We build positioning tables and conveyor drives and maintain them under contract, so every failed motor costs us a visit. We need a large two-phase stepper motor that drives the load without position feedback, about 3,000 a year.

1. It makes full steps of 1.8 degrees and holds 30 N m with 6 A in both phases.
2. Turning, it gives 21 N m up to 400 rpm and draws about 1,000 W at most.
3. It runs on the chopper drivers that we already have: 80 to 325 V DC, 6 A a phase. Full speed is needed only at 325 V.
4. Our brackets have a 100 H7 through bore with a 1 mm chamfer and four tapped M10 holes on a 155 mm circle. The bolts go in from the motor's side and have 16 mm cap heads.
5. Our pulleys need a 19 h7 shaft that ends 43 mm ahead of the mounting face, with a 5 x 5 x 25 mm key at its end. The belt pulls with up to 300 N at the key's middle.
6. The motor may reach 255 mm behind the mounting face. It may be 150 mm wide, and 190 mm high with its connector but without the plug. It weighs at most 20 kg.
7. It works indoors at -20 to 50 °C, in dust, with occasional drips from above on the connector.
8. It may hold at full current for hours. The winding may then rise by at most 80 K.
9. The bearings last 20,000 hours at 400 rpm.
10. A fitter swaps the motor with hand tools and without opening it. The cable unplugs at the end away from the bracket.
11. This is a middle-priced product: it must not cost what a servo does, but cheap motors that come back are no use to us.

## Design

**Thirty newton-metres in 255 mm**

A smaller motor with a 5:1 gearbox would reach the torque, but it adds backlash that nothing in an open-loop axis can see, and it must turn at 2,000 rpm. I drive directly, with a hybrid motor: magnets in the rotor, and fine teeth on rotor and stator. Fifty rotor teeth and two phases give 4 x 50 = 200 steps a turn. Eight stator poles stand 45 degrees apart, which is 6.25 tooth pitches, so neighbouring poles are a quarter pitch out of step and belong to different phases.

The bolt heads limit the diameter before the 150 mm width does. They sit at 77.5 mm radius and need 8 mm, so a 145 mm body, at 72.5 mm radius, would foul them. I take 132 mm, which leaves 3.5 mm beside each head. Inside come a 3 mm tube wall, a 126 mm stator and a 71.75 mm rotor.

At that radius 30 N m is 836 N round the rim. One magnet between two long cores is the simplest rotor, but its face of 2,593 mm² would have to feed 12,400 mm² of rim. I split the rotor into five groups, each an 11 mm core, a 3 mm magnet and a second core. Each magnet then feeds 2,480 mm². Aluminium discs of 3 mm keep the groups apart. I estimate 33 N m, still to be tested. Four groups would give about 26 N m, and a sixth would make the motor 257 mm long.

Each pole carries 30 turns of 1.06 mm wire. Four coils in series hold 43 m: 43 x 0.017 / 0.88 = 0.83 ohm. At 400 rpm the current alternates at 333 Hz. The back-EMF is 21.2 / 6 x 41.9 = 148 V, and about 15 mH takes another 188 V at right angles to it. With the resistance that makes some 243 V, so 325 V is enough and 80 V is not.

**Keeping 0.125 mm open**

The gap is (72 - 71.75) / 2 = 0.125 mm. With every limit and the bearing play at their worst, I reckon the rotor 0.07 mm off centre. The magnets then pull it further, by my estimate with up to 20 kN for each millimetre.

That sets the shaft. A 25 mm shaft on the 190.5 mm bearing span has a stiffness of 48EI/L³ = 26 kN/mm, and 0.07 mm would grow to 0.3 mm. At 38 mm it is 137 kN/mm, less what the keyway and the slimmer ends cost. With the bearings' give, heat and the belt I expect 0.11 mm in all, so a 0.10 mm gap would rub.

The shaft is 303 stainless. The cores sit directly on it, and magnetic steel would short each magnet through the shaft. Stainless grows more than the bearing rings, so both bearings have C4 clearance.

A 6205 in front takes the thrust. A 6204 floats behind, pushed forward by a wave spring of 175 N. I put it in a hub that reaches forward from the rear shield. With the bearing right in front of the shield's 6 mm back wall, the span would be 14 mm longer and the shaft a fifth less stiff.

The belt puts 300 x 229.5 / 190.5 = 361 N on the front bearing. The magnets' side pull, 2 kN at 0.10 mm off centre, adds 0.93 kN. Against a rating of about 14 kN that gives (14 / 1.29)³ = 1,280 million turns, or 53,000 hours at 400 rpm. The rear bearing lasts longer. In the 19 mm shaft end, counted as 16 mm round because of the keyway, 30 N m makes 37 N/mm². Doubled for the keyway's notch, and with the belt's bending, that is an equivalent stress of 130 N/mm², against the 240 or so that 303 bears in fatigue. The key presses on the pulley with 30,000 / 9.5 / (20 x 2) = 79 N/mm² and on the shaft with less, where 303 yields at 190 or more.

**One tube, two shields**

Many steppers leave the stator sheets bare and clamp them between deep end bells. A steel tube costs more, but it keeps drips off the sheets, and both shield registers and the stator's seat can be ground in one holding. That centres the gap. The stator is shrunk in by 0.09 mm. Each shield is a light press at 128 mm.

The shields are grey iron, sand cast. Aluminium would save weight, but from 20 to -20 °C its spigot would shrink 0.056 mm more than the tube, and the tightest fit is only 0.053 mm.

Six M4 ties on a 120 mm circle run through grooves in the stator's rim, from the front shield into threads in the rear one. At 3 kN each, friction at the tube's end holds 18,000 x 0.15 x 0.065 = 175 N m against the 30 N m. Dowels in the tube's underside clock the stator and both shields, so that the ties find their holes.

**Sheets, castings and bought parts**

The stator takes 280 sheets and the rotor 220. At 3,000 motors a year that is 1.5 million, so they are stamped from 0.5 mm M400-50A and interlocked in the die. One rotor sheet serves both cores of a group: its key tab lies a quarter pitch off a tooth, so a core laid face down is half a pitch on.

The end insulators are moulded in glass-filled nylon, and the slot liners are folded from polyester laminate. The front bearing's retainer is laser cut. Bearings, magnets, wire, dowels, screws, socket and hot-surface sign are bought.

**Getting the wires out**

The socket needs a box under it for the slack of the leads. On the rear face the two would end 268 mm behind the mounting face, so I put a die-cast box on top, near the rear, with an upright M23 socket. Four phase leads are laced to the rear end turns and pass up through a grommet. An earth lead runs from a lug on the tube. The slack coils inside the box. No cable crosses to the rotor.

The box straddles the seam between tube and rear shield. A cross wall therefore presses its gasket on the tube ahead of the seam, which stays outside the wiring room.

**Building and swapping it**

The stator is wound, varnished and shrunk into the tube over its dowel. The rotor stack is pressed up to a collar on the shaft and clamped by a pressed ring. Then come the rear bearing, the front shield, the front bearing and its retainer. The leads go out through the grommet, and a fixture then guides this assembly into the stator, because only 0.125 mm lies between the two. The rear shield and ties close the motor, the earth lug, box and socket follow, and the closed motor is magnetised. On site, a swap takes four bolts, one plug and the pulley.

**Against the brief**

1. Step: met, 200 a turn. Holding torque: to be tested; estimated at 33 N m, and about 32 N m with the cores at their worst angle.
2. 21 N m at 400 rpm: to be tested. It is 880 W at the shaft, and with about 100 W of losses and 4 W of seal drag the motor should draw 984 W.
3. Drivers: to be tested; the voltage suffices by calculation. Creepage at the slot ends is 3.65 mm against the 3.2 mm needed; a high-voltage test follows.
4. Bracket: met, with a 100 h7 pilot and 10.5 mm holes.
5. Shaft, key and belt pull: met, with a 19 h7 end 43 mm ahead of the face, a 5 x 5 x 25 mm key and the stresses above.
6. Length: met, 229 mm behind the face. Width, height and mass: to be checked with the cooling fins of item 8. Without them the motor is 132 mm wide, 171 mm high and rated at 18 kg, so they may add up to 18 mm of width, 19 mm of height and 2 kg.
7. Temperature: to be tested, as at worst only about 0.015 mm of the air gap is left. Drips on the connector: gasket and O-ring are there, to be tested. Dust: to be tested, as rubbing seals wear. Through the 0.5 mm gap round the shaft, fine dust would get past a shielded bearing, so the front one has rubbing seals, in fluororubber for the heat. I put their drag at 0.1 N m, which takes 0.1 x 41.9 = 4 W at 400 rpm; their price is to be worked out. I claim no protection against water there.
8. 80 K: missed in air alone, and my main worry. Two phases make 2 x 6² x 0.83 = 60 W cold and about 86 W at 130 °C. Through 0.104 m² at 10 W/m²K, air alone would leave the surface 83 K up, and the winding hotter still. The bracket must carry some heat away, but how much is unknown. The tube therefore needs cooling fins, sized for air alone and clear of the bolt heads and the key's way to them from behind. Their area is to be worked out, and so is a way to fix them that leaves the tube's ground bore round. Even then the winding may reach 130 °C in 50 °C air and the surface will burn a hand, so the rear face carries a hot-surface sign above the rating label, and the machine needs a mesh guard, which lets the air through, wherever hands can reach it. A thermal switch must also go into the end turns and stop the machine through the socket's two free pins. Its opening temperature is to be worked out, and so is the way of its two leads, as the four phase leads nearly fill the grommet.
9. Bearings: met for fatigue, on the estimated side pull. Grease life is to be tested.
10. Swap: met as drawn, with 3.5 mm free beside each bolt head and the socket 18 mm from the rear face; the fins must keep it so. Changing a bearing is a workshop job.
11. Cost: not costed; before release it must be worked out for 3,000 a year and set against a servo's price. The ground fits behind the small gap are where the money goes.

The model that follows still lacks the fins and the thermal switch. I won't release it until both are in.

design.py (build123d, millimetres) builds the pieces and their assembly, and ends with product, the parts list, where each made piece names the folder of its shop programs. Its other words: bodies: what moves as one, the first standing still; joins: how the copies of a body hold; joints: a tree, each at 0 in the pose drawn; flexible: thin and springy; cables: drawn only; order: each copy with the way it comes from, and how far; show: about six seconds of the product at work; part_of: the larger machine; in_place: wound, tied or threaded where it sits; yearly: how many are made in a year; spec: the ratings, loads, sizes and flows of such a product; drives: what moves each axis; tolerances: datums, sizes and fits that matter, by piece. Part 1 of 2:

FILE: design.py
"""130 mm frame two-phase hybrid stepper motor: 1.8 degrees a step, 30 N m, 6 A, 229 mm long."""

from math import atan2, cos, degrees, hypot, radians, sin, sqrt, tan

from build123d import *


# Round pieces are built with Z along the shaft, counted rearward from the flange face, and X up.

# Frame
FRAME = 132  # flange square and body diameter
LENGTH = 229
AXIS = FRAME / 2  # shaft height above the floor
FLANGE_T, FLANGE_CORNER = 11, 5
MOUNT_CIRCLE, MOUNT_HOLE = 155, 10.5  # 130 frame mounting face: four M10 bolts, 109.6 square
PILOT_D, PILOT_H, PILOT_CHAMFER = 100, 5, 1  # 130 frame pilot, 100 h7
LEAD_IN = 0.5
EDGE = 0.3
BLEND = 0.4  # at the roots of the pilot and of the shaft's end
SEAM = 0.1  # edge break where tube and rear shield meet
REGISTER_D, REGISTER_L, REGISTER_FIT = 128, 4.7, 0.04  # a light press with no play at any limit: it centres the air gap
SPIGOT_H, SPIGOT_BORE = 4.5, 110
NOSE_D, NOSE_L = 127.6, 2  # a shield turns on its nose until its notch takes the dowel; only then the fit grips
DOWEL_D, DOWEL_L, DOWEL_IN, DOWEL_SUNK = 2.5, 6, 2.3, 0.1  # three dowels in the tube's underside clock both shields and the stator
DOWEL_HOLE = 2.48  # a stock undersize reamer: only their press fit keeps the m6 dowels in these through holes
NOTCH_W, NOTCH_AT, NOTCH_DEPTH = 2.7, AXIS - DOWEL_L, 3.8
HUB_D, CAST_DRAFT, CAST_FILLET = 66, 3, 3
TIE_CIRCLE, TIES, TIE_START = 120, 6, 30
TIE_L, TIE_SEAT, TIE_COUNTERBORE = 220, 3.3, 8.5
TIE_TAP_DEPTH, TIE_DRILL_DEPTH, TIE_SINK = 11, 12.3, 5
M4, M4_CORE, M4_CLEAR, M4_PITCH = 4, 3.3, 4.5, 0.7
M3, M3_CORE, M3_CLEAR, M3_PITCH = 3, 2.5, 3.4, 0.5
PAN_HEADS = {M3: (5.6, 2.4), M4: (8, 3.1)}  # ISO 7045: across, high
SUNK_HEADS, SUNK_RIM = {M3: 5.6, M4: 7.5}, 0.2  # DIN 965 and 966
TIE_WIRE, TIE_THREAD = 3.55, 16  # the shank is at the pitch diameter of its rolled thread
CROSSES = {M3: (3.1, 1.3, 0.7), M4: (4.4, 2.3, 1)}  # ISO 4757 H1 and H2: span, core, width of a wing
CROSS_FLANK, CROSS_POINT, CROSS_DRAFT = 26.5, 28, 4

# Front bearing and its retainer
RETAINER_D, RETAINER_T, RETAINER_BORE = 85, 3, 26
RETAINER_CIRCLE, RETAINER_SCREWS, RETAINER_SINK = 72, 4, 8
RETAINER_SCREW_L, RETAINER_TAP_DEPTH, RETAINER_DRILL_DEPTH = 10, 8.3, 9.6
SUNK_BELOW = (RETAINER_SINK - SUNK_HEADS[M4]) / 2 - SUNK_RIM
RECESS_D = RETAINER_D + 0.4
NIP = 0.05  # the spacer stands this far above the recess's floor; the screws spring the plate down to it
RECESS_Z = -PILOT_H + RETAINER_T + NIP
SPACER_D, SPACER_BORE, SPACER_L = 51.8, 45, 2.8
FRONT_SHIM_BORE, FRONT_SHIM_T = 42, 0.2  # picked in steps of 0.05 to set the nip
FRONT_BORE, FRONT_D, FRONT_W = 25, 52, 15  # bearing 6205, with rubbing seals against dust
SPACER_Z = -PILOT_H + RETAINER_T
FRONT_Z = SPACER_Z + SPACER_L + FRONT_SHIM_T
FRONT_HUB_Z, FRONT_LIP_D = 20, 45
CLIP_T, CLIP_GROOVE_D, CLIP_GROOVE_W, CLIP_PLAY = 1.2, 23.8, 1.37, 0.07  # DIN 471 for a 25 shaft: the middle of 23.9 h12 and 1.3 H13
CLIP_GROOVE_Z = FRONT_Z - CLIP_T - CLIP_PLAY

# Rear shield and floating bearing
RIM_T, RIM_CHAMFER = 11, 1.5
RIM_Z = LENGTH - RIM_T
REAR_BORE, REAR_D, REAR_W, REAR_Z = 20, 47, 14, 192  # bearing 6204, shielded, close behind the rotor for a short span
REAR_HUB_Z = REAR_Z - 2  # the hub reaches into the end insulator, and parts the leads from all that turns
REAR_FLOOR_Z, REAR_WALL_Z, REAR_WELL_D = REAR_Z + REAR_W + 3, 223, 34.5
REAR_HUB_D, REAR_WEB_Z = 62, RIM_Z  # as cast, the web is four fifths as thick as the hub's root, and feeds it
WAVE_D, WAVE_BORE, WAVE_T, WAVES, WAVE_PRESS = 46, 37, 0.6, 3, 0.2
REAR_SHIM_BORE, REAR_SHIM_T, SHIM_UNDER = 37, 0.5, 0.2  # DIN 988 rings come under their named diameter
LABEL_W, LABEL_H, LABEL_R, LABEL_T = 70, 40, 3, 0.2
SIGN_R, SIGN_CORNER, SIGN_UP = 18, 2, 34  # hot-surface triangle, above the rating label

# Stator: the die interlocks the sheets into one pack, which is ground inside and out in one holding, wound, and shrunk into the tube
SHEET = 0.5
LOCK_D, LOCK_H = 3, 0.25  # half-sheared pegs; the end sheet of a pack has holes in their place
STATOR_SHEETS, STATOR_Z = 280, 40
STACK = STATOR_SHEETS * SHEET
STATOR_END = STATOR_Z + STACK
SEAT_D, STATOR_SHRINK, STATOR_BORE = 126, 0.09, 72
STATOR_D = SEAT_D + STATOR_SHRINK
POLES, POLE_W, POLE_TEETH, YOKE_IN = 8, 16, 6, 50  # the yoke is an octagon inside
SHOE_BACK, SLOT_MOUTH, SLOT_R = 40.5, 3.7, 1
HALF_POLE = 180 / POLES
GROOVE_W, PEG_CIRCLE, PEG_HOLE, STATOR_LOCK_CIRCLE = 4.8, 110, 4, 94
TEETH, TOOTH_W, TOOTH_DEPTH, AIR_GAP = 50, 1.9, 2, 0.125
TOOTH_PITCH = 360 / TEETH
GAP_W = round(radians(TOOTH_PITCH) * STATOR_BORE / 2 - TOOTH_W, 2)
LINER_T, LINER_LIP, LINER_PLAY = 0.35, 6, 0.1  # the play fills with varnish
LINER_OVER = 3.3  # with the film's edge, 3.65 of creepage from wire to iron; IEC 60664-1 asks 3.2
LINING = LINER_PLAY + LINER_T + LINER_PLAY
LINER_L = STACK + 2 * LINER_OVER
WEDGE_W, WEDGE_T, WEDGE_NOSE = 12, 1, 1.5
CAP_T, CAP_R, CAP_D, CAP_BORE, ROOT_R = 4.5, 0.9, 115, 73, 0.5  # end insulator
LEDGE_W, LEDGE_Z = LINER_PLAY + LINER_T, LINER_OVER + 0.2  # a ledge round each window laps the liner's end and holds it in place
BED_W = POLE_W + 2 * LEDGE_W
FENCE_IN, FENCE_T, FENCE_H, GUARD_IN, GUARD_W, MOULD_DRAFT = YOKE_IN + 0.5, 1.6, 10, 37.2, 21, 1
PEG_D, PEG_L = 3.7, 3
POCKET_FROM, POCKET_TO, POCKET_W, POCKET_DEPTH = 39.5, 52, 11, 2.5  # each pole's bed is cored out from below
COIL_GAP, COIL_R, END_TURN_R = 3, 0.7, 2.5  # the winding needle's lane lies between two coils

# Housing tube
TUBE_ENTRY_D, TUBE_REAR_D = 126.4, 124.6
SEAT_RELIEF = 1  # the stator's seat and both registers are ground in one holding; the wheel runs out here, before the shoulder
PAD_H, PAD_FROM, PAD_TO = 65, 198.5, 214  # bare flat under the box
GROMMET_AT, GROMMET_HOLE, GROMMET_BORE = (-4.5, 204), 7, 4.8  # (across, along)
EARTH_AT, EARTH_L = (8.3, 210.8), 5
DOWELS_AT = (FLANGE_T + DOWEL_IN, STATOR_Z + 5, RIM_Z - DOWEL_IN)
SPOT_D, SPOT_H = 6, 63  # bare flats on which the box's feet stand

# Rotor: five groups of core, magnet and core; 50 teeth against 8 poles give 200 steps a turn
ROTOR_D = STATOR_BORE - 2 * AIR_GAP
GROUPS, CORE_SHEETS, MAGNET_T, SEPARATOR_T = 5, 22, 3, 3
CORE_L = CORE_SHEETS * SHEET
GROUP_PITCH = 2 * CORE_L + MAGNET_T + SEPARATOR_T
ROTOR_Z = STATOR_Z + SEPARATOR_T / 2
ROTOR_END = ROTOR_Z + GROUPS * GROUP_PITCH - SEPARATOR_T
CORE_BORE, CORE_PRESS, BORE_SCATTER = 38, 0.06, 0.035  # each core is warmed and pressed on; the widest punched bore still grips at -20 C
TAB_W, TAB_TIP, TAB_R = 4.9, 16.5, 0.3  # punched with the bore, it sets a core's teeth within 0.3 degrees, which costs 3.5% of the torque at worst
TAB_SCATTER = 0.04  # on each flank: the widest tab still enters the narrowest keyway
LIGHT_HOLES, LIGHT_CIRCLE, LIGHT_D, ROTOR_LOCKS = 6, 53, 5, 3
MARK_D = 6.5  # the large hole lies to the right in a north core and to the left in a south one
MAGNET_D, DISC_BORE = 69, 38.2  # magnets and separators are clamped dry, free to grow at their own rate
RING_D, RING_BORE, RING_T = 58, 37.97, 6  # pressed on until it clamps the stack against the collar
STACK_ROOM = 3.5  # the shaft's body runs on behind the ring, for stacks that come out long

# Shaft
SHAFT_D, SHAFT_OUT, SHOULDER_OUT = 19, 43, 7
SHAFT_END = REAR_Z + REAR_W + 1
JOURNAL_FIT = 0.006  # the middle of k5
FRONT_NECK_D, REAR_NECK_D = 32, 26
BODY_D, BODY_END = CORE_BORE + CORE_PRESS, ROTOR_END + RING_T + STACK_ROOM
COLLAR_D, COLLAR_L, RELIEF_D = 42, 5, 37.6  # the stack's stop, with a relief for the grinding wheel
KEY_W, KEY_L, KEYWAY_DEPTH = 5, 25, 3  # the 5 mm key of DIN 6885 A
KEYWAY_W = KEY_W - 0.027  # the middle of P9
CORE_KEYWAY_W, CORE_KEYWAY_FLOOR, KEYWAY_FLARE = 5, 16.2, 1  # its mouth is flared for the tabs
CENTRE_D, CENTRE_SINK, CENTRE_DEPTH = 3, 3.8, 6

# Connector box and socket, built upright: the box with Z = 0 on the crown of the tube, the socket with Z = 0 under its flange
BOX_Z, BOX_W, BOX_H, BOX_R, BOX_WALL, BOX_ROOF = 211, 31.6, 23.8, 2.5, 2.5, 3.3
BOSS_X, BOSS_D, BOSS_H = 17.5, 10.8, 22
BOX_DRAFT, BOX_CORE_DRAFT = 1, 2
BOX_FOOT = -5  # where the drafted walls start, below the saddle
GASKET_W, GASKET_EAR = BOX_W - 0.6, BOSS_D - 0.8
BOX_SEAT, BOX_COUNTERBORE, BOX_SCREW_L = 13.5, 6.4, 20  # the thread lock seals these screws in the tube's wall
FOOT_D = 5.4  # feet set the gasket's squeeze and earth the box
POST_D, POST_H, POST_TAP_DEPTH, POST_DRILL_DEPTH = 6, 10, 7, 7.8  # blind, as they lie outside the O-ring
GASKET_T, GASKET_SET, GASKET_WINDOW, GASKET_HOLE = 1.5, 1.2, 25.2, 6.4
DAM_Y, DAM_T, DAM_H = 5.2, 2.4, 4.5  # a cross wall presses the gasket on the tube ahead of the seam, which so stays outside the box
WINDOW_FROM, WINDOW_TO = -GASKET_WINDOW / 2, DAM_Y - DAM_T / 2 - 0.5
CORD, GLAND_D, GLAND_DEPTH = 2, 23.6, 1.55  # O-ring round the socket's barrel
SOCKET_W, SOCKET_T, SOCKET_HOLES = 30, 2, 23  # shell size 20 flange
SOCKET_SCREW_L, SOCKET_SCREW_DOME = 8, 0.75
SOCKET_D, SOCKET_H, SOCKET_BORE = 23, 13, 19  # M23 x 1 coupling thread
BARREL_D, BARREL_L, BARREL_HOLE = 18, 6, 18.4
PIN_D, PIN_CIRCLE, FERRULE_D, FERRULE_L, FERRULE_SUNK = 2, 10, 2.6, 4, 3  # each pin is crimped on its lead and clicks in from behind
INSERT_Z = 4  # face of the socket's insulating insert
LUG_D, LUG_T, LUG_REACH, CRIMP_D, CRIMP_L, WASHER_T, M3_EYE = 6, 0.8, 11, 3.2, 5, 0.4, 3.2  # DIN 46234 and DIN 6797

# Wiring
LEAD_D, LEAD_PITCH, LINK_D, TAIL_OFF = 1.6, 1.7, 1.8, 5
LINK_Z = STATOR_END + CAP_T + 12.5
LEAD_Z = LINK_Z + 3
TRACK_A, TRACK_B = 44, 48  # radii on which the two phases are laced
LEAD_TRACK, TRACK_PITCH, LACED_TO = 43, 2.1, 8  # the leads lie side by side from this radius out, laced up to this angle from the top
TWIST_R, TWIST_H, TWIST_SWEEP, EARTH_LOOP_R = 6.9, 8.5, 115, 5.7  # all slack lies in the box, wound up by a turn of the socket

ON_BASE = (Align.CENTER, Align.CENTER, Align.MIN)
HANGING = (Align.CENTER, Align.CENTER, Align.MAX)


def polar(r, angle):
    return (r * cos(radians(angle)), r * sin(radians(angle)))


def turned(point, angle):
    c, s = polar(1, angle)
    return (point[0] * c - point[1] * s, point[0] * s + point[1] * c)


def half_section(points):
    """A turned outline of (radius, z) points, as a face to revolve about Z."""
    with BuildSketch(Plane.XZ) as outline:
        with BuildLine():
            Polyline(*points, close=True)
        make_face()
    return outline.sketch


def slot_corners(inset=0):
    """One side of a winding slot that lies along X: shoe corner, yoke corner and apex."""
    c, s = polar(1, HALF_POLE)
    side, back, yoke = POLE_W / 2 + inset, SHOE_BACK + inset, YOKE_IN - inset
    return [(back, (back * s - side) / c), (yoke * c + side * s, yoke * s - side * c), (yoke / c, 0)]


def slot_outline(inset=0, mouth=SLOT_MOUTH):
    """A winding slot with its mouth, as (x, y, corner radius)."""
    shoe, yoke, apex = slot_corners(inset)
    side = [(STATOR_BORE / 2 - 2, mouth / 2, 0), (shoe[0], mouth / 2, 0.4), (*shoe, SLOT_R), (*yoke, SLOT_R)]
    return side + [(*apex, SLOT_R)] + [(x, -y, r) for x, y, r in reversed(side)]


def rounded_outline(corners):
    with BuildSketch() as outline:
        with BuildLine():
            Polyline(*[c[:2] for c in corners], close=True)
        make_face()
        for x, y, r in corners:
            if r:
                fillet(outline.vertices().sort_by_distance((x, y, 0))[0], r)
    return outline.sketch.faces()[0]


def gap_angles():
    """Where the gaps between the small teeth of the stator's poles lie."""
    return [2 * HALF_POLE * pole + TOOTH_PITCH * (k - (POLE_TEETH - 2) / 2) for pole in range(POLES) for k in range(POLE_TEETH - 1)]


def cast_recess(hub_d, floor, hub_top):
    """The as-cast trough between a shield's bearing hub and its spigot, with draft and fillets."""
    slope, way = tan(radians(CAST_DRAFT)), 1 if hub_top > floor else -1
    top = hub_top + 5 * way
    rise = abs(top - floor)
    with BuildSketch(Plane.XZ) as trough:
        with BuildLine():
            Polyline((hub_d / 2, floor), (SPIGOT_BORE / 2, floor), (SPIGOT_BORE / 2 + rise * slope, top), (hub_d / 2 - rise * slope, top), close=True)
        make_face()
        fillet([v for v in trough.vertices() if abs(v.Y - floor) < 0.01], CAST_FILLET)
    return trough.sketch


def dowel_notch(top, way):
    """The notch in a shield's spigot, with a lead-in; way is 1 if the spigot points rearward."""
    with BuildPart() as notch:
        for width, depth, taper in ((NOTCH_W, NOTCH_DEPTH, 0), (NOTCH_W + 2 * LEAD_IN, LEAD_IN, 45)):
            with BuildSketch(Plane.XY.offset(top)):
                with Locations((-NOTCH_AT - DOWEL_L / 2, 0)):
                    SlotCenterToCenter(DOWEL_L, width)
            extrude(amount=-way * depth, taper=taper)
    return notch.part


def spigot_profile(root, way):
    """A shield's spigot from its nose to its root."""
    top, nose = root + way * SPIGOT_H, NOSE_D / 2
    return [(nose - EDGE, top), (nose, top - way * EDGE), (nose, top - way * (NOSE_L - LEAD_IN)), (SPIGOT_R, top - way * NOSE_L), (SPIGOT_R, root)]


TIE_HOLES = [polar(TIE_CIRCLE / 2, TIE_START + 360 / TIES * k) for k in range(TIES)]
SPIGOT_R = (REGISTER_D + REGISTER_FIT) / 2
FRONT_TROUGH = (HUB_D, FLANGE_T, FRONT_HUB_Z)
REAR_TROUGH = (REAR_HUB_D, REAR_WEB_Z, REAR_HUB_Z)

PILOT_PROFILE = [(PILOT_D / 2 - PILOT_CHAMFER, -PILOT_H), (PILOT_D / 2, PILOT_CHAMFER - PILOT_H), (PILOT_D / 2, 0)]
FRONT_SEAT_PROFILE = [
    (RECESS_D / 2 + EDGE, -PILOT_H), (RECESS_D / 2, EDGE - PILOT_H), (RECESS_D / 2, RECESS_Z), (FRONT_D / 2 + LEAD_IN, RECESS_Z), (FRONT_D / 2, RECESS_Z + LEAD_IN),
    (FRONT_D / 2, FRONT_Z + FRONT_W), (FRONT_LIP_D / 2, FRONT_Z + FRONT_W), (FRONT_LIP_D / 2, FRONT_HUB_Z)]
FRONT_SPIGOT_PROFILE = spigot_profile(FLANGE_T, 1)


def make_front_shield():
    spigot_top = FLANGE_T + SPIGOT_H
    notch = dowel_notch(spigot_top, 1)
    with BuildPart() as shield:
        with BuildSketch() as flange:
            Rectangle(FRAME, FRAME)
            chamfer(flange.vertices(), FLANGE_CORNER)
        extrude(amount=FLANGE_T)
        chamfer(shield.edges().filter_by(Plane.XY), EDGE)
        revolve(half_section([(0, -PILOT_H), *PILOT_PROFILE, (0, 0)]), Axis.Z)
        fillet(shield.edges().filter_by(GeomType.CIRCLE).group_by(Axis.Z)[-1], BLEND)
        revolve(half_section([(0, FLANGE_T), (0, FRONT_HUB_Z), (HUB_D / 2 + 2, FRONT_HUB_Z), (HUB_D / 2 + 2, spigot_top), *FRONT_SPIGOT_PROFILE]), Axis.Z)
        revolve(cast_recess(*FRONT_TROUGH), Axis.Z, mode=Mode.SUBTRACT)
        revolve(half_section([(0, -PILOT_H), *FRONT_SEAT_PROFILE, (0, FRONT_HUB_Z)]), Axis.Z, mode=Mode.SUBTRACT)
        with Locations(Plane.XY.reverse()):
            with PolarLocations(MOUNT_CIRCLE / 2, 4, 45):
                Hole(MOUNT_HOLE / 2, FLANGE_T)
            with PolarLocations(TIE_CIRCLE / 2, TIES, TIE_START):
                CounterBoreHole(M4_CLEAR / 2, TIE_COUNTERBORE / 2, TIE_SEAT, spigot_top)
        mouths = shield.edges().filter_by(GeomType.CIRCLE).filter_by(lambda e: round(2 * e.radius, 1) in (MOUNT_HOLE, TIE_COUNTERBORE))
        chamfer(mouths.group_by(Axis.Z)[0] + mouths.group_by(Axis.Z)[-1], EDGE)
        with Locations((0, 0, RECESS_Z)), PolarLocations(RETAINER_CIRCLE / 2, RETAINER_SCREWS):
            Cylinder(M4 / 2, RETAINER_TAP_DEPTH, align=ON_BASE, mode=Mode.SUBTRACT)
            Cylinder(M4_CORE / 2, RETAINER_DRILL_DEPTH, align=ON_BASE, mode=Mode.SUBTRACT)
        add(notch, mode=Mode.SUBTRACT)
    return shield.part


REAR_SPIGOT_PROFILE = [*spigot_profile(RIM_Z, -1), (AXIS - SEAM, RIM_Z), (AXIS, RIM_Z + SEAM)]
REAR_RIM_PROFILE = [(AXIS, LENGTH - RIM_CHAMFER), (AXIS - RIM_CHAMFER, LENGTH)]
REAR_SEAT_PROFILE = [(REAR_D / 2 + LEAD_IN, REAR_HUB_Z), (REAR_D / 2, REAR_HUB_Z + LEAD_IN), (REAR_D / 2, REAR_FLOOR_Z)]


def cast_well():
    """The as-cast hollow of the rear hub, in whose mouth the bearing's seat is bored."""
    top = REAR_HUB_Z - 5
    with BuildSketch(Plane.XZ) as well:
        with BuildLine():
            Polyline((0, REAR_WALL_Z), (REAR_WELL_D / 2, REAR_WALL_Z), (REAR_WELL_D / 2 + (REAR_WALL_Z - top) * tan(radians(CAST_DRAFT)), top), (0, top), close=True)
        make_face()
        fillet(well.vertices().sort_by_distance((REAR_WELL_D / 2, REAR_WALL_Z, 0))[0], CAST_FILLET)
    return well.sketch


def make_rear_shield():
    spigot_top = RIM_Z - SPIGOT_H
    notch = dowel_notch(spigot_top, -1)
    with BuildPart() as shield:
        revolve(half_section([(0, REAR_FLOOR_Z), *reversed(REAR_SEAT_PROFILE), (REAR_HUB_D / 2 + 2, REAR_HUB_Z), (REAR_HUB_D / 2 + 2, spigot_top),
                              *REAR_SPIGOT_PROFILE, *REAR_RIM_PROFILE, (0, LENGTH)]), Axis.Z)
        revolve(cast_recess(*REAR_TROUGH), Axis.Z, mode=Mode.SUBTRACT)
        revolve(cast_well(), Axis.Z, mode=Mode.SUBTRACT)
        with Locations((0, 0, spigot_top)), PolarLocations(TIE_CIRCLE / 2, TIES, TIE_START):
            Cone(TIE_SINK / 2, 0, TIE_SINK / 2, align=ON_BASE, mode=Mode.SUBTRACT)
            Cylinder(M4 / 2, TIE_TAP_DEPTH, align=ON_BASE, mode=Mode.SUBTRACT)
            Cylinder(M4_CORE / 2, TIE_DRILL_DEPTH, align=ON_BASE, mode=Mode.SUBTRACT)
        add(notch, mode=Mode.SUBTRACT)
    return shield.part


TUBE_FRONT_BORE = [
    (REGISTER_D / 2 + EDGE, FLANGE_T), (REGISTER_D / 2, FLANGE_T + EDGE), (REGISTER_D / 2, FLANGE_T + REGISTER_L),
    (TUBE_ENTRY_D / 2, FLANGE_T + REGISTER_L + 2), (TUBE_ENTRY_D / 2, STATOR_Z - 2), (SEAT_D / 2, STATOR_Z - 1),
    (SEAT_D / 2, STATOR_END - SEAT_RELIEF), (TUBE_ENTRY_D / 2, STATOR_END - SEAT_RELIEF), (TUBE_ENTRY_D / 2, STATOR_END), (TUBE_REAR_D / 2, STATOR_END)]
TUBE_REAR_BORE = [(REGISTER_D / 2 + EDGE, RIM_Z), (REGISTER_D / 2, RIM_Z - EDGE), (REGISTER_D / 2, RIM_Z - REGISTER_L), (TUBE_REAR_D / 2, RIM_Z - REGISTER_L)]


def make_housing_tube():
    with BuildPart() as tube:
        revolve(half_section([*TUBE_FRONT_BORE, *reversed(TUBE_REAR_BORE), (AXIS - SEAM, RIM_Z), (AXIS, RIM_Z - SEAM), (AXIS, FLANGE_T)]), Axis.Z)
        with BuildSketch(Plane.YZ.offset(PAD_H)):
            with Locations((0, (PAD_FROM + PAD_TO) / 2)):
                Rectangle(BOX_W, PAD_TO - PAD_FROM)
        extrude(amount=2, mode=Mode.SUBTRACT)
        with BuildSketch(Plane.YZ.offset(SPOT_H)):
            with Locations((-BOSS_X, BOX_Z), (BOSS_X, BOX_Z)):
                Circle(SPOT_D / 2)
        extrude(amount=AXIS - SPOT_H, mode=Mode.SUBTRACT)
        with BuildSketch(Plane.YZ.offset(AXIS)):
            with Locations(GROMMET_AT):
                Circle(GROMMET_HOLE / 2)
            with Locations(EARTH_AT, (-BOSS_X, BOX_Z), (BOSS_X, BOX_Z)):
                Circle(M3 / 2)
        extrude(amount=-10, mode=Mode.SUBTRACT)
        with BuildSketch(Plane.YZ.offset(-AXIS)):
            with Locations([(0, z) for z in DOWELS_AT]):
                Circle(DOWEL_HOLE / 2)
        extrude(amount=DOWEL_L, mode=Mode.SUBTRACT)
    return tube.part


def make_bearing_retainer():
    with BuildPart() as plate:
        with BuildSketch():
            Circle(RETAINER_D / 2)
            Circle(RETAINER_BORE / 2, mode=Mode.SUBTRACT)
        extrude(amount=RETAINER_T)
        with Locations((0, 0, RETAINER_T)), PolarLocations(RETAINER_CIRCLE / 2, RETAINER_SCREWS):
            CounterSinkHole(M4_CLEAR / 2, RETAINER_SINK / 2, counter_sink_angle=90)
    return plate.part


def ring(outside, bore, height, edge=0):
    with BuildPart() as part:
        with BuildSketch():
            Circle(outside / 2)
            Circle(bore / 2, mode=Mode.SUBTRACT)
        extrude(amount=height)
        if edge:
            chamfer(part.edges().filter_by(GeomType.CIRCLE), edge)
    return part.part


def make_bearing_spacer():
    return ring(SPACER_D, SPACER_BORE, SPACER_L, EDGE)


STATOR_LOCKS_AT = [polar(STATOR_LOCK_CIRCLE / 2, 2 * HALF_POLE * k) for k in range(POLES)]


def lamination(outline, locks, end):
    """A sheet with its interlocks: pegs that stand in the next sheet's pits, or holes if it ends a pack."""
    with BuildPart() as sheet:
        extrude(outline, amount=SHEET)
        with Locations(locks):
            Cylinder(LOCK_D / 2, SHEET if end else LOCK_H, align=ON_BASE, mode=Mode.SUBTRACT)
            if not end:
                with Locations((0, 0, SHEET)):
                    Cylinder(LOCK_D / 2, LOCK_H, align=ON_BASE)
    return sheet.part


def stator_outline():
    slot = rounded_outline(slot_outline())
    with BuildSketch() as outline:
        Circle(STATOR_D / 2)
        Circle(STATOR_BORE / 2, mode=Mode.SUBTRACT)
        with PolarLocations(0, POLES, HALF_POLE):
            add(slot, mode=Mode.SUBTRACT)
        with Locations([Rot(Z=a) * Pos(STATOR_BORE / 2 - TOOTH_DEPTH / 2) for a in gap_angles()]):
            SlotOverall(3 * TOOTH_DEPTH, GAP_W, mode=Mode.SUBTRACT)
        with PolarLocations(TIE_CIRCLE / 2 + GROOVE_W / 2, TIES, TIE_START):
            SlotCenterToCenter(GROOVE_W, GROOVE_W, mode=Mode.SUBTRACT)
        with Locations((-NOTCH_AT - DOWEL_L / 2, 0)):
            SlotCenterToCenter(DOWEL_L, NOTCH_W, mode=Mode.SUBTRACT)
        with PolarLocations(PEG_CIRCLE / 2, 2):
            Circle(PEG_HOLE / 2, mode=Mode.SUBTRACT)
    return outline.sketch


def make_stator_lamination():
    return lamination(stator_outline(), STATOR_LOCKS_AT, end=False)


def make_stator_end_lamination():
    return lamination(stator_outline(), STATOR_LOCKS_AT, end=True)


def insulator_hollow():
    """The underside of an end insulator: its pockets, and its bore and windows up to the ledges."""
    lean = LEDGE_Z * tan(radians(MOULD_DRAFT))
    foot, top = rounded_outline(slot_outline()), rounded_outline(slot_outline(lean, SLOT_MOUTH - 2 * lean))
    with BuildPart() as window:
        loft([foot, top.moved(Pos(Z=LEDGE_Z))], ruled=True)
    with BuildPart() as hollow:
        with BuildSketch():
            Circle(CAP_BORE / 2)
        extrude(amount=LEDGE_Z, taper=MOULD_DRAFT)
        with PolarLocations(0, POLES, HALF_POLE):
            add(window.part)
        with BuildSketch(), PolarLocations((POCKET_FROM + POCKET_TO) / 2, POLES):
            RectangleRounded(POCKET_TO - POCKET_FROM, POCKET_W, SLOT_R)
        extrude(amount=POCKET_DEPTH, taper=MOULD_DRAFT)
        fillet(hollow.edges().filter_by(Plane.XY).filter_by_position(Axis.Z, POCKET_DEPTH - 0.01, POCKET_DEPTH + 0.01), ROOT_R)
    return hollow.part


def make_end_insulator():
    window, hollow = rounded_outline(slot_outline(LEDGE_W)), insulator_hollow()
    shoe, yoke, _ = [turned(p, -HALF_POLE) for p in slot_corners(LEDGE_W)]
    lean = FENCE_H * tan(radians(MOULD_DRAFT))
    with BuildPart() as guard:  # keeps a coil's end turns out of the bore
        with BuildSketch(Plane.YZ.offset(GUARD_IN)) as face:
            Polygon((-GUARD_W / 2, CAP_T), (GUARD_W / 2, CAP_T), (GUARD_W / 2 - 2, CAP_T + FENCE_H), (2 - GUARD_W / 2, CAP_T + FENCE_H), align=None)
            fillet(face.vertices().group_by(Axis.Y)[-1], 4)
        extrude(amount=FENCE_T)
        with BuildSketch(Plane.XZ):
            Polygon((GUARD_IN, CAP_T), (GUARD_IN + FENCE_T, CAP_T), (GUARD_IN + FENCE_T - lean, CAP_T + FENCE_H), (GUARD_IN + lean, CAP_T + FENCE_H), align=None)
        extrude(amount=GUARD_W, both=True, mode=Mode.INTERSECT)
    with BuildPart() as bed:  # rounds the pole's edges under the wire
        with BuildSketch(Plane.YZ.offset(shoe[0] + SLOT_R)):
            with Locations((0, CAP_T - CAP_R)):
                Rectangle(BED_W + 1, 2 * CAP_R, align=(Align.CENTER, Align.MIN))
            RectangleRounded(BED_W, 2 * CAP_T, CAP_R, mode=Mode.SUBTRACT)
        extrude(amount=yoke[0] - shoe[0] - 2 * SLOT_R)
    with BuildPart() as cap:
        with BuildSketch():
            Circle(CAP_D / 2)
        extrude(amount=CAP_T, taper=MOULD_DRAFT)
        add(hollow, mode=Mode.SUBTRACT)
        with BuildSketch(Plane.XY.offset(LEDGE_Z)):
            Circle(CAP_BORE / 2)
            with PolarLocations(0, POLES, HALF_POLE):
                add(window)
        extrude(amount=CAP_T - LEDGE_Z, mode=Mode.SUBTRACT)
        rims = cap.edges()
        with BuildSketch(Plane.XY.offset(CAP_T)):
            RegularPolygon(FENCE_IN + FENCE_T, POLES, major_radius=False, rotation=HALF_POLE)
        extrude(amount=FENCE_H, taper=MOULD_DRAFT)
        with BuildSketch(Plane.XY.offset(CAP_T)):
            RegularPolygon(FENCE_IN, POLES, major_radius=False, rotation=HALF_POLE)
        extrude(amount=FENCE_H, taper=-MOULD_DRAFT, mode=Mode.SUBTRACT)
        with PolarLocations(0, POLES):
            add(guard.part)
        fillet([e for e in cap.edges().filter_by(Plane.XY).filter_by_position(Axis.Z, CAP_T - 0.01, CAP_T + 0.01) if min((e.center() - rim.center()).length for rim in rims) > 0.01], ROOT_R)
        with PolarLocations(0, POLES):
            add(bed.part, mode=Mode.SUBTRACT)
        with PolarLocations(PEG_CIRCLE / 2, 2):
            Cylinder(PEG_D / 2, PEG_L, align=HANGING)
        chamfer(cap.edges().group_by(Axis.Z)[0], LEAD_IN)
    return cap.part


def liner_path(inset):
    """The corners of a slot liner from lip to lip, inset from the slot's wall."""
    shoe, yoke, apex = slot_corners(inset)
    side = [(shoe[0], slot_corners()[0][1] - LINER_LIP), shoe, yoke]
    return side + [apex] + [(x, -y) for x, y in reversed(side)]


def make_slot_liner():
    """A strip of film, creased and folded to the slot."""
    outer, inner = liner_path(LINER_PLAY), liner_path(LINER_PLAY + LINER_T)
    corners = [(*p, SLOT_R if 0 < k < 6 else 0) for k, p in enumerate(outer)]
    corners += [(*p, SLOT_R - LINER_T if 0 < k < 6 else 0) for k, p in enumerate(reversed(inner))]
    with BuildPart() as liner:
        extrude(rounded_outline(corners), amount=LINER_L, dir=(0, 0, 1))
    return liner.part


def make_slot_wedge():
    with BuildPart() as wedge:
        with BuildSketch() as strip:
            Rectangle(LINER_L, WEDGE_W)
            chamfer(strip.vertices(), WEDGE_NOSE)
        extrude(amount=WEDGE_T)
    return wedge.part


def coil_section(in_slot):
    """One side of a coil, with the pole along X. It fills its half slot; the end turns are pressed back from the bore."""
    c, s = polar(1, HALF_POLE)
    bottom, side, top = SHOE_BACK + LINING + WEDGE_T + LINER_PLAY, POLE_W / 2 + LINING, YOKE_IN - LINING
    foot = (bottom - side * s) / c
    toe = turned((bottom, -COIL_GAP / 2), HALF_POLE) if in_slot else (foot, (foot * s - COIL_GAP / 2) / c)
    return [(foot, side, COIL_R), (top, side, COIL_R if in_slot else END_TURN_R), (top, (top * s - COIL_GAP / 2) / c, COIL_R), (*toe, COIL_R)]


def make_coil():
    """30 turns of 1.06 mm wire, wound round a pole and both insulators."""
    side, end = rounded_outline(coil_section(True)), rounded_outline(coil_section(False))
    leg, across = STACK / 2 + CAP_T - CAP_R, BED_W / 2 - CAP_R
    corner = Axis((0, across, leg), (1, 0, 0))
    with BuildPart() as coil:
        extrude(side, amount=leg, dir=(0, 0, 1))
        revolve(end.moved(Pos(Z=leg)), corner, 90)
        extrude(end.moved(Pos(Z=leg)).rotate(corner, 90), amount=across, dir=(0, -1, 0))
        mirror(about=Plane.XZ)
        mirror(about=Plane.XY)
    return coil.part


ROTOR_LOCKS_AT = [polar(LIGHT_CIRCLE / 2, 360 / ROTOR_LOCKS * (k + 0.5)) for k in range(ROTOR_LOCKS)]
MARK_AT = polar(LIGHT_CIRCLE / 2, 90)


def rotor_outline():
    """The tab lies a quarter of a pitch off a tooth, so a core laid face down is half a pitch on."""
    with BuildSketch() as outline:
        Circle(ROTOR_D / 2)
        Circle(CORE_BORE / 2, mode=Mode.SUBTRACT)
        with Locations((TAB_TIP, 0)):
            RectangleRounded(5, TAB_W, TAB_R, align=(Align.MIN, Align.CENTER))
        with PolarLocations(ROTOR_D / 2 + TOOTH_DEPTH / 2, TEETH, TOOTH_PITCH / 4):
            SlotOverall(3 * TOOTH_DEPTH, GAP_W, mode=Mode.SUBTRACT)
        with PolarLocations(LIGHT_CIRCLE / 2, LIGHT_HOLES, 180 / LIGHT_HOLES):
            Circle(LIGHT_D / 2, mode=Mode.SUBTRACT)
        with Locations(MARK_AT):
            Circle(MARK_D / 2, mode=Mode.SUBTRACT)
    return outline.sketch


def make_rotor_lamination():
    return lamination(rotor_outline(), ROTOR_LOCKS_AT, end=False)


def make_rotor_end_lamination():
    return lamination(rotor_outline(), ROTOR_LOCKS_AT, end=True)


def make_rotor_magnet():
    return ring(MAGNET_D, DISC_BORE, MAGNET_T, EDGE)


def make_separator():
    return ring(MAGNET_D, DISC_BORE, SEPARATOR_T)


def make_rotor_end_ring():
    return ring(RING_D, RING_BORE, RING_T, EDGE)


def shaft_steps():
    """The shaft from front to rear, as (diameter, from, to)."""
    return [
        (SHAFT_D, -SHAFT_OUT, -SHOULDER_OUT), (FRONT_BORE + JOURNAL_FIT, -SHOULDER_OUT, FRONT_Z + FRONT_W),
        (FRONT_NECK_D, FRONT_Z + FRONT_W, ROTOR_Z - COLLAR_L), (COLLAR_D, ROTOR_Z - COLLAR_L, ROTOR_Z), (BODY_D, ROTOR_Z, BODY_END),
        (REAR_NECK_D, BODY_END, REAR_Z), (REAR_BORE + JOURNAL_FIT, REAR_Z, SHAFT_END)]


def shaft_profile():
    """The steps as (radius, z) points, with a chamfer on each outer corner and a long lead-in for the cores."""
    steps, points = shaft_steps(), []
    for k, (d, start, end) in enumerate(steps):
        before, after = steps[k - 1][0] if k else 0, steps[k + 1][0] if k + 1 < len(steps) else 0
        points += [(d / 2 - EDGE, start), (d / 2, start + EDGE)] if d > before else [(d / 2, start)]
        points += [(d / 2, end - (KEYWAY_FLARE if d == BODY_D else EDGE)), (d / 2 - EDGE, end)] if d > after else [(d / 2, end)]
    return points


KEYWAY_END = KEY_L - SHAFT_OUT
CORE_KEYWAY_START = ROTOR_Z - CORE_KEYWAY_W / 2


def make_shaft():
    sink = (CENTRE_SINK - CENTRE_D) / 2 / tan(radians(30))
    centre = [(CENTRE_SINK / 2, 0), (CENTRE_D / 2, sink), (CENTRE_D / 2, CENTRE_DEPTH), (0, CENTRE_DEPTH + CENTRE_D / 2 / tan(radians(59)))]
    with BuildPart() as shaft:
        revolve(half_section([*[(r, z - SHAFT_OUT) for r, z in reversed(centre)], *shaft_profile(), *[(r, SHAFT_END - z) for r, z in centre]]), Axis.Z)
        fillet(shaft.edges().filter_by(GeomType.CIRCLE).sort_by_distance((SHAFT_D / 2, 0, -SHOULDER_OUT))[0], BLEND)
        for z, d in ((CLIP_GROOVE_Z, CLIP_GROOVE_D), (ROTOR_Z, RELIEF_D)):
            with BuildSketch(Plane.XY.offset(z)):
                Circle(d / 2 + 1)
                Circle(d / 2, mode=Mode.SUBTRACT)
            extrude(amount=CLIP_GROOVE_W, mode=Mode.SUBTRACT)
        with BuildSketch(Plane.YZ.offset(SHAFT_D / 2 - KEYWAY_DEPTH)):
            with Locations((0, -SHAFT_OUT)):
                SlotOverall(2 * KEY_L, KEYWAY_W, rotation=90)
        extrude(amount=KEY_W, mode=Mode.SUBTRACT)
        with BuildSketch(Plane.YZ.offset(CORE_KEYWAY_FLOOR)):
            with Locations((0, BODY_END)):
                SlotOverall(2 * (BODY_END - CORE_KEYWAY_START), CORE_KEYWAY_W, rotation=90)
                RegularPolygon(CORE_KEYWAY_W / 2 + KEYWAY_FLARE, 4)
        extrude(amount=KEY_W, mode=Mode.SUBTRACT)
    return shaft.part


def saddle():
    """The tube with the squeezed gasket on it."""
    with BuildPart() as tube:
        with Locations((0, 0, -AXIS)):
            Cylinder(AXIS + GASKET_SET, 4 * BOX_W, rotation=(90, 0, 0))
    return tube.part


def box_outside():
    with BuildPart() as box:
        with BuildSketch(Plane.XY.offset(BOX_FOOT)):
            RectangleRounded(BOX_W, BOX_W, BOX_R)
        extrude(amount=BOX_H - BOX_FOOT, taper=BOX_DRAFT)
        fillet(box.edges().group_by(Axis.Z)[-1], 0.6)
        with BuildPart() as bosses:
            with BuildSketch(Plane.XY.offset(BOX_FOOT)):
                SlotCenterToCenter(2 * BOSS_X, BOSS_D)
            extrude(amount=BOSS_H - BOX_FOOT, taper=BOX_DRAFT)
            fillet(bosses.edges().group_by(Axis.Z)[-1], 0.6)
        fillet([e for e in box.edges() if e.length > BOSS_H and abs(e.center().X) < BOX_W / 2 and abs(e.center().Y) < BOSS_D / 2 and e.center().Z < BOSS_H / 2 and e.center().Z > 0], 0.6)
    return box.part


def box_room():
    """The room inside the box, with a post in each upper corner for the socket's screws, and the dam across it."""
    roof, half = BOX_H - BOX_ROOF, BOX_W / 2 - BOX_WALL + 0.3
    dam = DAM_T / 2 - (GASKET_SET - BOX_FOOT) * tan(radians(BOX_CORE_DRAFT))
    with BuildPart() as room:
        with BuildSketch(Plane.XY.offset(BOX_FOOT)):
            for front, back in ((-half, DAM_Y - dam), (DAM_Y + dam, half)):
                with Locations((0, (front + back) / 2)):
                    RectangleRounded(2 * half, back - front, BOX_R)
        extrude(amount=roof - BOX_FOOT, taper=BOX_CORE_DRAFT)
        walls = room.faces()
        with BuildSketch(Plane.XY.offset(BOX_H - POST_H)):
            with GridLocations(SOCKET_HOLES + POST_D, SOCKET_HOLES + POST_D, 2, 2):
                RectangleRounded(2 * POST_D, 2 * POST_D, POST_D / 2)
            with Locations((0, DAM_Y)), GridLocations(SOCKET_HOLES + POST_D, 0, 2, 1):  # the rear posts run into the dam
                Rectangle(2 * POST_D, 2 * POST_D, align=(Align.CENTER, Align.MIN))
        extrude(amount=POST_H, taper=-1.5 * BOX_CORE_DRAFT, mode=Mode.SUBTRACT)
        fillet(room.edges().group_by(Axis.Z)[-1], 0.8)
        under_posts = room.edges().filter_by(Plane.XY).group_by(Axis.Z)[1]
        fillet([e for e in under_posts if min(wall.distance_to(e @ 0.5) for wall in walls) < 0.01], 0.6)
    return room.part


def box_windows():
    """What the upper die forms: the socket's hole, which runs on down to the dam's crest, the O-ring's gland and the wells for the two screws."""
    slope = tan(radians(1.5 * BOX_CORE_DRAFT))
    with BuildPart() as pins:
        with Locations((0, 0, DAM_H)):
            Cone(BARREL_HOLE / 2 - (BOX_H - BARREL_L - DAM_H) * slope, BARREL_HOLE / 2 + BARREL_L * slope, BOX_H - DAM_H, align=ON_BASE)
        with Locations((0, 0, BOX_H - GLAND_DEPTH)):
            Cone(GLAND_D / 2, GLAND_D / 2 + BOX_ROOF * slope, BOX_ROOF, align=ON_BASE)
        with Locations((-BOSS_X, 0, BOX_SEAT), (BOSS_X, 0, BOX_SEAT)):
            Cone(BOX_COUNTERBORE / 2, BOX_COUNTERBORE / 2 + BOX_SEAT * slope, BOX_SEAT, align=ON_BASE)
        fillet([e for e in pins.edges().filter_by(GeomType.CIRCLE) if min(abs(e.radius - d / 2) for d in (GLAND_D, BOX_COUNTERBORE)) < 0.01], 0.4)
    return pins.part


def box_feet():
    """They reach through the gasket, so that the screws clamp metal on metal."""
    high = AXIS - SPOT_H
    with BuildPart() as feet:
        with Locations((-BOSS_X, 0, -high), (BOSS_X, 0, -high)):
            Cone(FOOT_D / 2, FOOT_D / 2 + high * tan(radians(1.5 * BOX_CORE_DRAFT)), high, align=ON_BASE)
    return feet.part


def make_connector_box():
    outside, hollows, feet = box_outside(), [saddle(), box_room(), box_windows()], box_feet()
    with BuildPart() as box:
        add(outside)
        for hollow in hollows:
            add(hollow, mode=Mode.SUBTRACT)
        add(feet)
        with Locations((-BOSS_X, 0, BOX_SEAT), (BOSS_X, 0, BOX_SEAT)):
            Hole(M3_CLEAR / 2)
        with Locations((0, 0, BOX_H)), GridLocations(SOCKET_HOLES, SOCKET_HOLES, 2, 2):
            Cylinder(M3 / 2, POST_TAP_DEPTH, align=HANGING, mode=Mode.SUBTRACT)
            Cylinder(M3_CORE / 2, POST_DRILL_DEPTH, align=HANGING, mode=Mode.SUBTRACT)
    return box.part


def make_box_gasket():
    """Cut flat and laid on the tube's curve, so its edges stand square to the tube. Its window lies wholly on the tube."""
    with BuildPart() as outline:
        with BuildSketch(Plane.XY.offset(BOX_FOOT)):
            RectangleRounded(GASKET_W, GASKET_W, BOX_R)
            SlotCenterToCenter(2 * BOSS_X, GASKET_EAR)
            with Locations((0, (WINDOW_FROM + WINDOW_TO) / 2)):
                RectangleRounded(GASKET_WINDOW, WINDOW_TO - WINDOW_FROM, BOX_R, mode=Mode.SUBTRACT)
            with Locations((-BOSS_X, 0), (BOSS_X, 0)):
                Circle(GASKET_HOLE / 2, mode=Mode.SUBTRACT)
        extrude(amount=-2 * BOX_FOOT)
        with Locations((0, 0, -AXIS)):
            Cylinder(AXIS, 2 * BOX_W, rotation=(90, 0, 0), mode=Mode.SUBTRACT)
    with BuildPart() as gasket:
        thicken(max(outline.faces().filter_by(GeomType.CYLINDER), key=lambda face: face.area), -GASKET_T)
    return gasket.part


def make_rating_label():
    with BuildPart() as label:
        with BuildSketch():
            RectangleRounded(LABEL_H, LABEL_W, LABEL_R)
        extrude(amount=LABEL_T)
    return label.part


# Bought parts

PIN_ANGLES = range(30, 360, 60)
PIN_PLACES = [(0, 0)] + [polar(PIN_CIRCLE / 2, angle) for angle in PIN_ANGLES]


def make_hot_surface_sign():
    with BuildPart() as sign:
        with BuildSketch() as triangle:
            Polygon(*[polar(SIGN_R, angle) for angle in (0, 120, 240)], align=None)
            fillet(triangle.vertices(), SIGN_CORNER)
        extrude(amount=LABEL_T)
    return sign.part


def make_o_ring():
    with BuildPart() as seal:
        Torus((BARREL_D + CORD) / 2, CORD / 2)
    return seal.part


def make_socket_shell():
    top, r = SOCKET_T + SOCKET_H, SOCKET_D / 2
    ridges = [p for k in range(3, SOCKET_H) for p in ((r - 0.45, SOCKET_T + k), (r, SOCKET_T + k + 0.5))]
    with BuildPart() as shell:
        with BuildSketch():
            RectangleRounded(SOCKET_W, SOCKET_W, 3)
        extrude(amount=SOCKET_T)
        with Locations((0, 0, SOCKET_T)), GridLocations(SOCKET_HOLES, SOCKET_HOLES, 2, 2):
            CounterSinkHole(M3_CLEAR / 2, SUNK_HEADS[M3] / 2 + SUNK_RIM, counter_sink_angle=90)
        revolve(half_section([(0, -BARREL_L), (BARREL_D / 2, -BARREL_L), (BARREL_D / 2, SOCKET_T), (r - 0.45, SOCKET_T), *ridges, (r - LEAD_IN, top),
                              (SOCKET_BORE / 2, top), (SOCKET_BORE / 2, INSERT_Z), (0, INSERT_Z)]), Axis.Z)
        with Locations((0, -SOCKET_BORE / 2, INSERT_Z)):  # polarising key
            Box(2, 2, SOCKET_H - 3, align=ON_BASE)
        with Locations(PIN_PLACES):
            Hole(PIN_D / 2)
            with Locations((0, 0, -BARREL_L)):
                Cylinder(FERRULE_D / 2, FERRULE_SUNK + FERRULE_L, align=ON_BASE, mode=Mode.SUBTRACT)
    return shell.part


def make_socket_pin():
    tail, tip = FERRULE_SUNK - BARREL_L, SOCKET_T + SOCKET_H - 0.5
    with BuildPart() as pin:
        with Locations((0, 0, tail)):
            Cylinder(PIN_D / 2, tip - tail, align=ON_BASE)
            fillet(pin.edges().sort_by(Axis.Z)[-1], 0.7)
            Cylinder(FERRULE_D / 2, FERRULE_L, align=ON_BASE)
        with Locations((0, 0, INSERT_Z)):  # spring collar that holds it in the insert
            Cylinder(FERRULE_D / 2, 1, align=ON_BASE)
    return pin.part

def cross_recess(d, top):
    """ISO 4757 type H: four drafted wings and a bevelled middle, within a cone with a blunt point."""
    span, core, wing = CROSSES[d]
    knee = top - (span - core) / 2 / tan(radians(CROSS_FLANK))
    tip = knee - core / 2 * tan(radians(CROSS_POINT))
    with BuildPart() as recess:
        with BuildSketch(Plane.XY.offset(top)):
            Rectangle(2 * span, wing)
            Rectangle(wing, 2 * span)
            Rectangle(span / 2, span / 2, rotation=45)
        extrude(amount=tip - top, taper=CROSS_DRAFT)
        revolve(half_section([(0, top), (span / 2, top), (core / 2, knee), (0, tip)]), Axis.Z, mode=Mode.INTERSECT)
    return recess.part


def pan_screw(d, length, wire=None, thread=None):
    """ISO 7045; a long one has a shank of thinner wire behind its thread."""
    head, high = PAN_HEADS[d]
    recess = cross_recess(d, high)
    shank = [(d / 2, thread - length), (wire / 2, thread - length), (wire / 2, 0)] if wire else [(d / 2, 0)]
    with BuildPart() as screw:
        with BuildSketch(Plane.XZ):
            with BuildLine():
                Polyline((d / 2, high), (0, high), (0, -length), (0.4 * d, -length), (d / 2, 0.1 * d - length), *shank, (head / 2, 0), (head / 2, 0.45 * high))
                RadiusArc((head / 2, 0.45 * high), (d / 2, high), -0.7 * d)
            make_face()
        revolve(axis=Axis.Z)
        add(recess, mode=Mode.SUBTRACT)
    return screw.part


def make_tie_screw():
    return pan_screw(M4, TIE_L, TIE_WIRE, TIE_THREAD)


def make_dowel():
    with BuildPart() as dowel:
        Cylinder(DOWEL_D / 2, DOWEL_L, align=ON_BASE)
        chamfer(dowel.edges().filter_by(GeomType.CIRCLE), DOWEL_D / 10)
    return dowel.part


def make_box_screw():
    return pan_screw(M3, BOX_SCREW_L)


def make_earth_screw():
    return pan_screw(M3, EARTH_L)


def sunk_screw(d, length, dome=0):
    """DIN 965, or DIN 966 with its dome."""
    head = SUNK_HEADS[d]
    recess = cross_recess(d, dome)
    with BuildPart() as screw:
        with BuildSketch(Plane.XZ):
            with BuildLine():
                Polyline((0, dome), (0, -length), (0.4 * d, -length), (d / 2, 0.1 * d - length), (d / 2, (d - head) / 2 - SUNK_RIM), (head / 2, -SUNK_RIM), (head / 2, 0))
                TangentArc((0, dome), (head / 2, 0), tangent=(1, 0)) if dome else Line((0, 0), (head / 2, 0))
            make_face()
        revolve(axis=Axis.Z)
        add(recess, mode=Mode.SUBTRACT)
    return screw.part


def make_retainer_screw():
    return sunk_screw(M4, RETAINER_SCREW_L)


def make_socket_screw():
    return sunk_screw(M3, SOCKET_SCREW_L, SOCKET_SCREW_DOME)


def bearing_rings(bore, outside, width):
    """Inner ring with its raceway, and outer ring with its row of balls and its shields or seals, drawn just clear of the inner ring."""
    blanks = ring(bore + 8.6, bore, width, 0.6), ring(outside, bore + 9, width, 0.6)
    track, ball = (bore + outside) / 4, (outside - bore) / 7
    with BuildPart() as inner:
        add(blanks[0])
        with Locations((0, 0, width / 2)):
            Torus(track, ball + 0.01, mode=Mode.SUBTRACT)
    with BuildPart() as outer:
        add(blanks[1])
        with Locations((0, 0, width / 2)):
            Torus(track, ball)
    return inner.part, outer.part


def make_front_inner_ring():
    return bearing_rings(FRONT_BORE, FRONT_D, FRONT_W)[0]


def make_front_outer_ring():
    return bearing_rings(FRONT_BORE, FRONT_D, FRONT_W)[1]


def make_rear_inner_ring():
    return bearing_rings(REAR_BORE, REAR_D, REAR_W)[0]


def make_rear_outer_ring():
    return bearing_rings(REAR_BORE, REAR_D, REAR_W)[1]


def make_circlip():
    r = CLIP_GROOVE_D / 2
    with BuildPart() as clip:
        with BuildSketch():
            with Locations((-0.7, 0)):
                Circle(r + 2.3)
            with Locations((r + 1.8, 0)):
                RectangleRounded(5, 10, 1.5)
            Circle(r, mode=Mode.SUBTRACT)
            with Locations((r + 2, 0)):
                Rectangle(8, 1.6, mode=Mode.SUBTRACT)
            with Locations((r + 2.1, -2.8), (r + 2.1, 2.8)):
                Circle(1, mode=Mode.SUBTRACT)
        extrude(amount=CLIP_T)
    return clip.part


def make_wave_spring():
    """The washer behind the floating bearing."""
    # drawn 0.2 over its fitted height of 2.5, not at its free height of 4
    rise = REAR_FLOOR_Z - REAR_Z - REAR_W - REAR_SHIM_T + WAVE_PRESS - WAVE_T
    rims = [Edge.make_spline([Vector(*polar(d / 2, a), rise * (1 - cos(radians(WAVES * a))) / 2) for a in range(0, 360, 10)], periodic=True) for d in (WAVE_BORE, WAVE_D)]
    with BuildPart() as spring:
        add(Solid.extrude(Face.make_surface_from_curves(*rims), (0, 0, WAVE_T)))
    return spring.part


def make_front_shim():
    return ring(FRONT_D - SHIM_UNDER, FRONT_SHIM_BORE, FRONT_SHIM_T)


def make_rear_shim():
    return ring(REAR_D - SHIM_UNDER, REAR_SHIM_BORE, REAR_SHIM_T)


def make_key():
    with BuildPart() as key:
        with BuildSketch():
            SlotOverall(KEY_L, KEY_W)
        extrude(amount=KEY_W)
        chamfer(key.edges().filter_by(Plane.XY), EDGE)
    return key.part


def make_grommet():
    wall = PAD_H - sqrt((TUBE_REAR_D / 2) ** 2 - GROMMET_AT[0] ** 2)
    r, bore = GROMMET_HOLE / 2, GROMMET_BORE / 2
    with BuildPart() as grommet:
        revolve(half_section([(bore, 1.5), (r + 1, 1.5), (r + 1.5, 1), (r + 1.5, 0), (r, 0), (r, -wall), (r + 1.5, -wall), (r + 1.5, -wall - 1), (r + 1, -wall - 1.5), (bore, -wall - 1.5)]), Axis.Z)
    return grommet.part


def make_earth_washer():
    with BuildPart() as washer:
        with BuildSketch():
            Circle(LUG_D / 2 - 0.6)
            with PolarLocations(LUG_D / 2 - 0.6, 8):
                Rectangle(1.1, 1)
            Circle(M3_EYE / 2, mode=Mode.SUBTRACT)
        extrude(amount=WASHER_T)
    return washer.part


def make_earth_lug():
    with BuildPart() as lug:
        with BuildSketch():
            Circle(LUG_D / 2)
            Rectangle(CRIMP_D - 0.4, LUG_REACH, align=(Align.CENTER, Align.MIN))
            Circle(M3_EYE / 2, mode=Mode.SUBTRACT)
        extrude(amount=LUG_T)
        with BuildSketch(Plane.XZ.offset(-LUG_REACH)):
            with Locations((0, LUG_T / 4 + CRIMP_D / 2)):
                Circle(CRIMP_D / 2)
        extrude(amount=CRIMP_L)
    return lug.part


def along(z=0, turn=0):
    """A place on the motor's axis, z behind the flange face."""
    return Plane((0, z, AXIS), x_dir=(0, 0, 1), z_dir=(0, 1, 0)).location * Rot(Z=turn)


def on_top(x=0, z=BOX_Z, height=0):
    """An upright place above the crown of the tube."""
    return Location((x, z, FRAME + height))


FACE_DOWN = Rot(X=180)
POLE_ANGLES = [2 * HALF_POLE * k for k in range(POLES)]
GROUP_STARTS = [ROTOR_Z + GROUP_PITCH * k for k in range(GROUPS)]
PAD = PAD_H - AXIS

if __name__ == "__main__":
    stator_sheet, rotor_sheet, rotor_end_sheet = make_stator_lamination(), make_rotor_lamination(), make_rotor_end_lamination()
    insulator, dowel = make_end_insulator(), make_dowel()
    liner, wedge, coil = make_slot_liner(), make_slot_wedge(), make_coil()
    magnet, separator, pin = make_rotor_magnet(), make_separator(), make_socket_pin()
    tie, retainer_screw, box_screw, socket_screw = make_tie_screw(), make_retainer_screw(), make_box_screw(), make_socket_screw()
    cores = [place for z in GROUP_STARTS for place in (along(z), along(z + 2 * CORE_L + MAGNET_T) * FACE_DOWN)]  # north and south in turn
    assembly = Compound(children=[
        along() * make_front_shield(),  # Front shield-1
        along() * make_housing_tube(),  # Housing tube-1
        along() * make_rear_shield(),  # Rear shield-1
        *[Pos(0, z, DOWEL_SUNK) * dowel for z in DOWELS_AT],  # Dowel
        *[along(TIE_SEAT, TIE_START + 360 / TIES * k) * Pos(TIE_CIRCLE / 2) * FACE_DOWN * tie for k in range(TIES)],  # Tie screw, thread lock
        along(SPACER_Z) * FACE_DOWN * make_bearing_retainer(),  # Bearing retainer-1
        *[along(SUNK_BELOW - PILOT_H, 360 / RETAINER_SCREWS * k) * Pos(RETAINER_CIRCLE / 2) * FACE_DOWN * retainer_screw for k in range(RETAINER_SCREWS)],  # Retainer screw, thread lock
        along(SPACER_Z) * make_bearing_spacer(),  # Bearing spacer-1
        along(SPACER_Z + SPACER_L) * make_front_shim(),  # Front shim-1
        along(FRONT_Z) * make_front_outer_ring(),  # Front bearing outer ring-1
        along(FRONT_Z) * make_front_inner_ring(),  # Front bearing inner ring-1
        along(FRONT_Z - CLIP_T) * make_circlip(),  # Circlip-1
        along(REAR_Z) * make_rear_outer_ring(),  # Rear bearing outer ring-1
        along(REAR_Z) * make_rear_inner_ring(),  # Rear bearing inner ring-1
        along(REAR_Z + REAR_W) * make_rear_shim(),  # Rear shim-1
        along(REAR_Z + REAR_W + REAR_SHIM_T - WAVE_PRESS / 2) * make_wave_spring(),  # Wave spring-1
        *[along(STATOR_Z + SHEET * k) * stator_sheet for k in range(STATOR_SHEETS - 1)],  # Stator lamination
        along(STATOR_END - SHEET) * make_stator_end_lamination(),  # Stator end lamination-1
        along(STATOR_Z) * FACE_DOWN * insulator,  # End insulator-1
        along(STATOR_END) * insulator,  # End insulator-2
        *[along(STATOR_Z - LINER_OVER, a + HALF_POLE) * liner for a in POLE_ANGLES],  # Slot liner
        *[along(STATOR_Z + STACK / 2, a + HALF_POLE) * Pos(SHOE_BACK + LINING) * Rot(Y=90) * wedge for a in POLE_ANGLES],  # Slot wedge
        *[along(STATOR_Z + STACK / 2, a) * coil for a in POLE_ANGLES],  # Stator coil
        along() * make_shaft(),  # Shaft-1
        along(KEYWAY_END - KEY_L / 2) * Pos(SHAFT_D / 2 - KEYWAY_DEPTH) * Rot(Y=90) * make_key(),  # Key-1
        *[core * Pos(Z=SHEET * k) * rotor_sheet for core in cores for k in range(CORE_SHEETS - 1)],  # Rotor lamination
        *[core * Pos(Z=CORE_L - SHEET) * rotor_end_sheet for core in cores],  # Rotor end lamination
        *[along(z + CORE_L) * magnet for z in GROUP_STARTS],  # Rotor magnet
        *[along(z - SEPARATOR_T) * separator for z in GROUP_STARTS[1:]],  # Separator
        along(ROTOR_END) * make_rotor_end_ring(),  # Rotor end ring-1
        on_top(*GROMMET_AT, PAD) * make_grommet(),  # Grommet-1
        on_top(*EARTH_AT, PAD) * make_earth_washer(),  # Earth washer-1
        on_top(*EARTH_AT, PAD + WASHER_T) * Rot(Z=90) * make_earth_lug(),  # Earth lug-1
        on_top(*EARTH_AT, PAD + WASHER_T + LUG_T) * make_earth_screw(),  # Earth screw-1
        on_top() * make_box_gasket(),  # Box gasket-1
        on_top() * make_connector_box(),  # Connector box-1
        *[on_top(x, height=BOX_SEAT) * box_screw for x in (-BOSS_X, BOSS_X)],  # Box screw, thread lock
        on_top(height=BOX_H - GLAND_DEPTH / 2) * make_o_ring(),  # Socket O-ring-1
        on_top(height=BOX_H) * make_socket_shell(),  # Socket shell-1
        *[on_top(x, BOX_Z + y, BOX_H) * pin for x, y in PIN_PLACES],  # Socket pin
        *[on_top(height=BOX_H + SOCKET_T) * place * socket_screw for place in GridLocations(SOCKET_HOLES, SOCKET_HOLES, 2, 2)],  # Socket screw, thread lock
        along(LENGTH) * make_rating_label(),  # Rating label-1
        along(LENGTH) * Pos(SIGN_UP) * make_hot_surface_sign(),  # Hot surface sign-1
    ])


def copies(name, count, first=1):
    return [f"{name}-{k}" for k in range(first, first + count)]


def put(names, way, travel):
    return {"put": [names] if isinstance(names, str) else names, "from": way, "travel": travel}
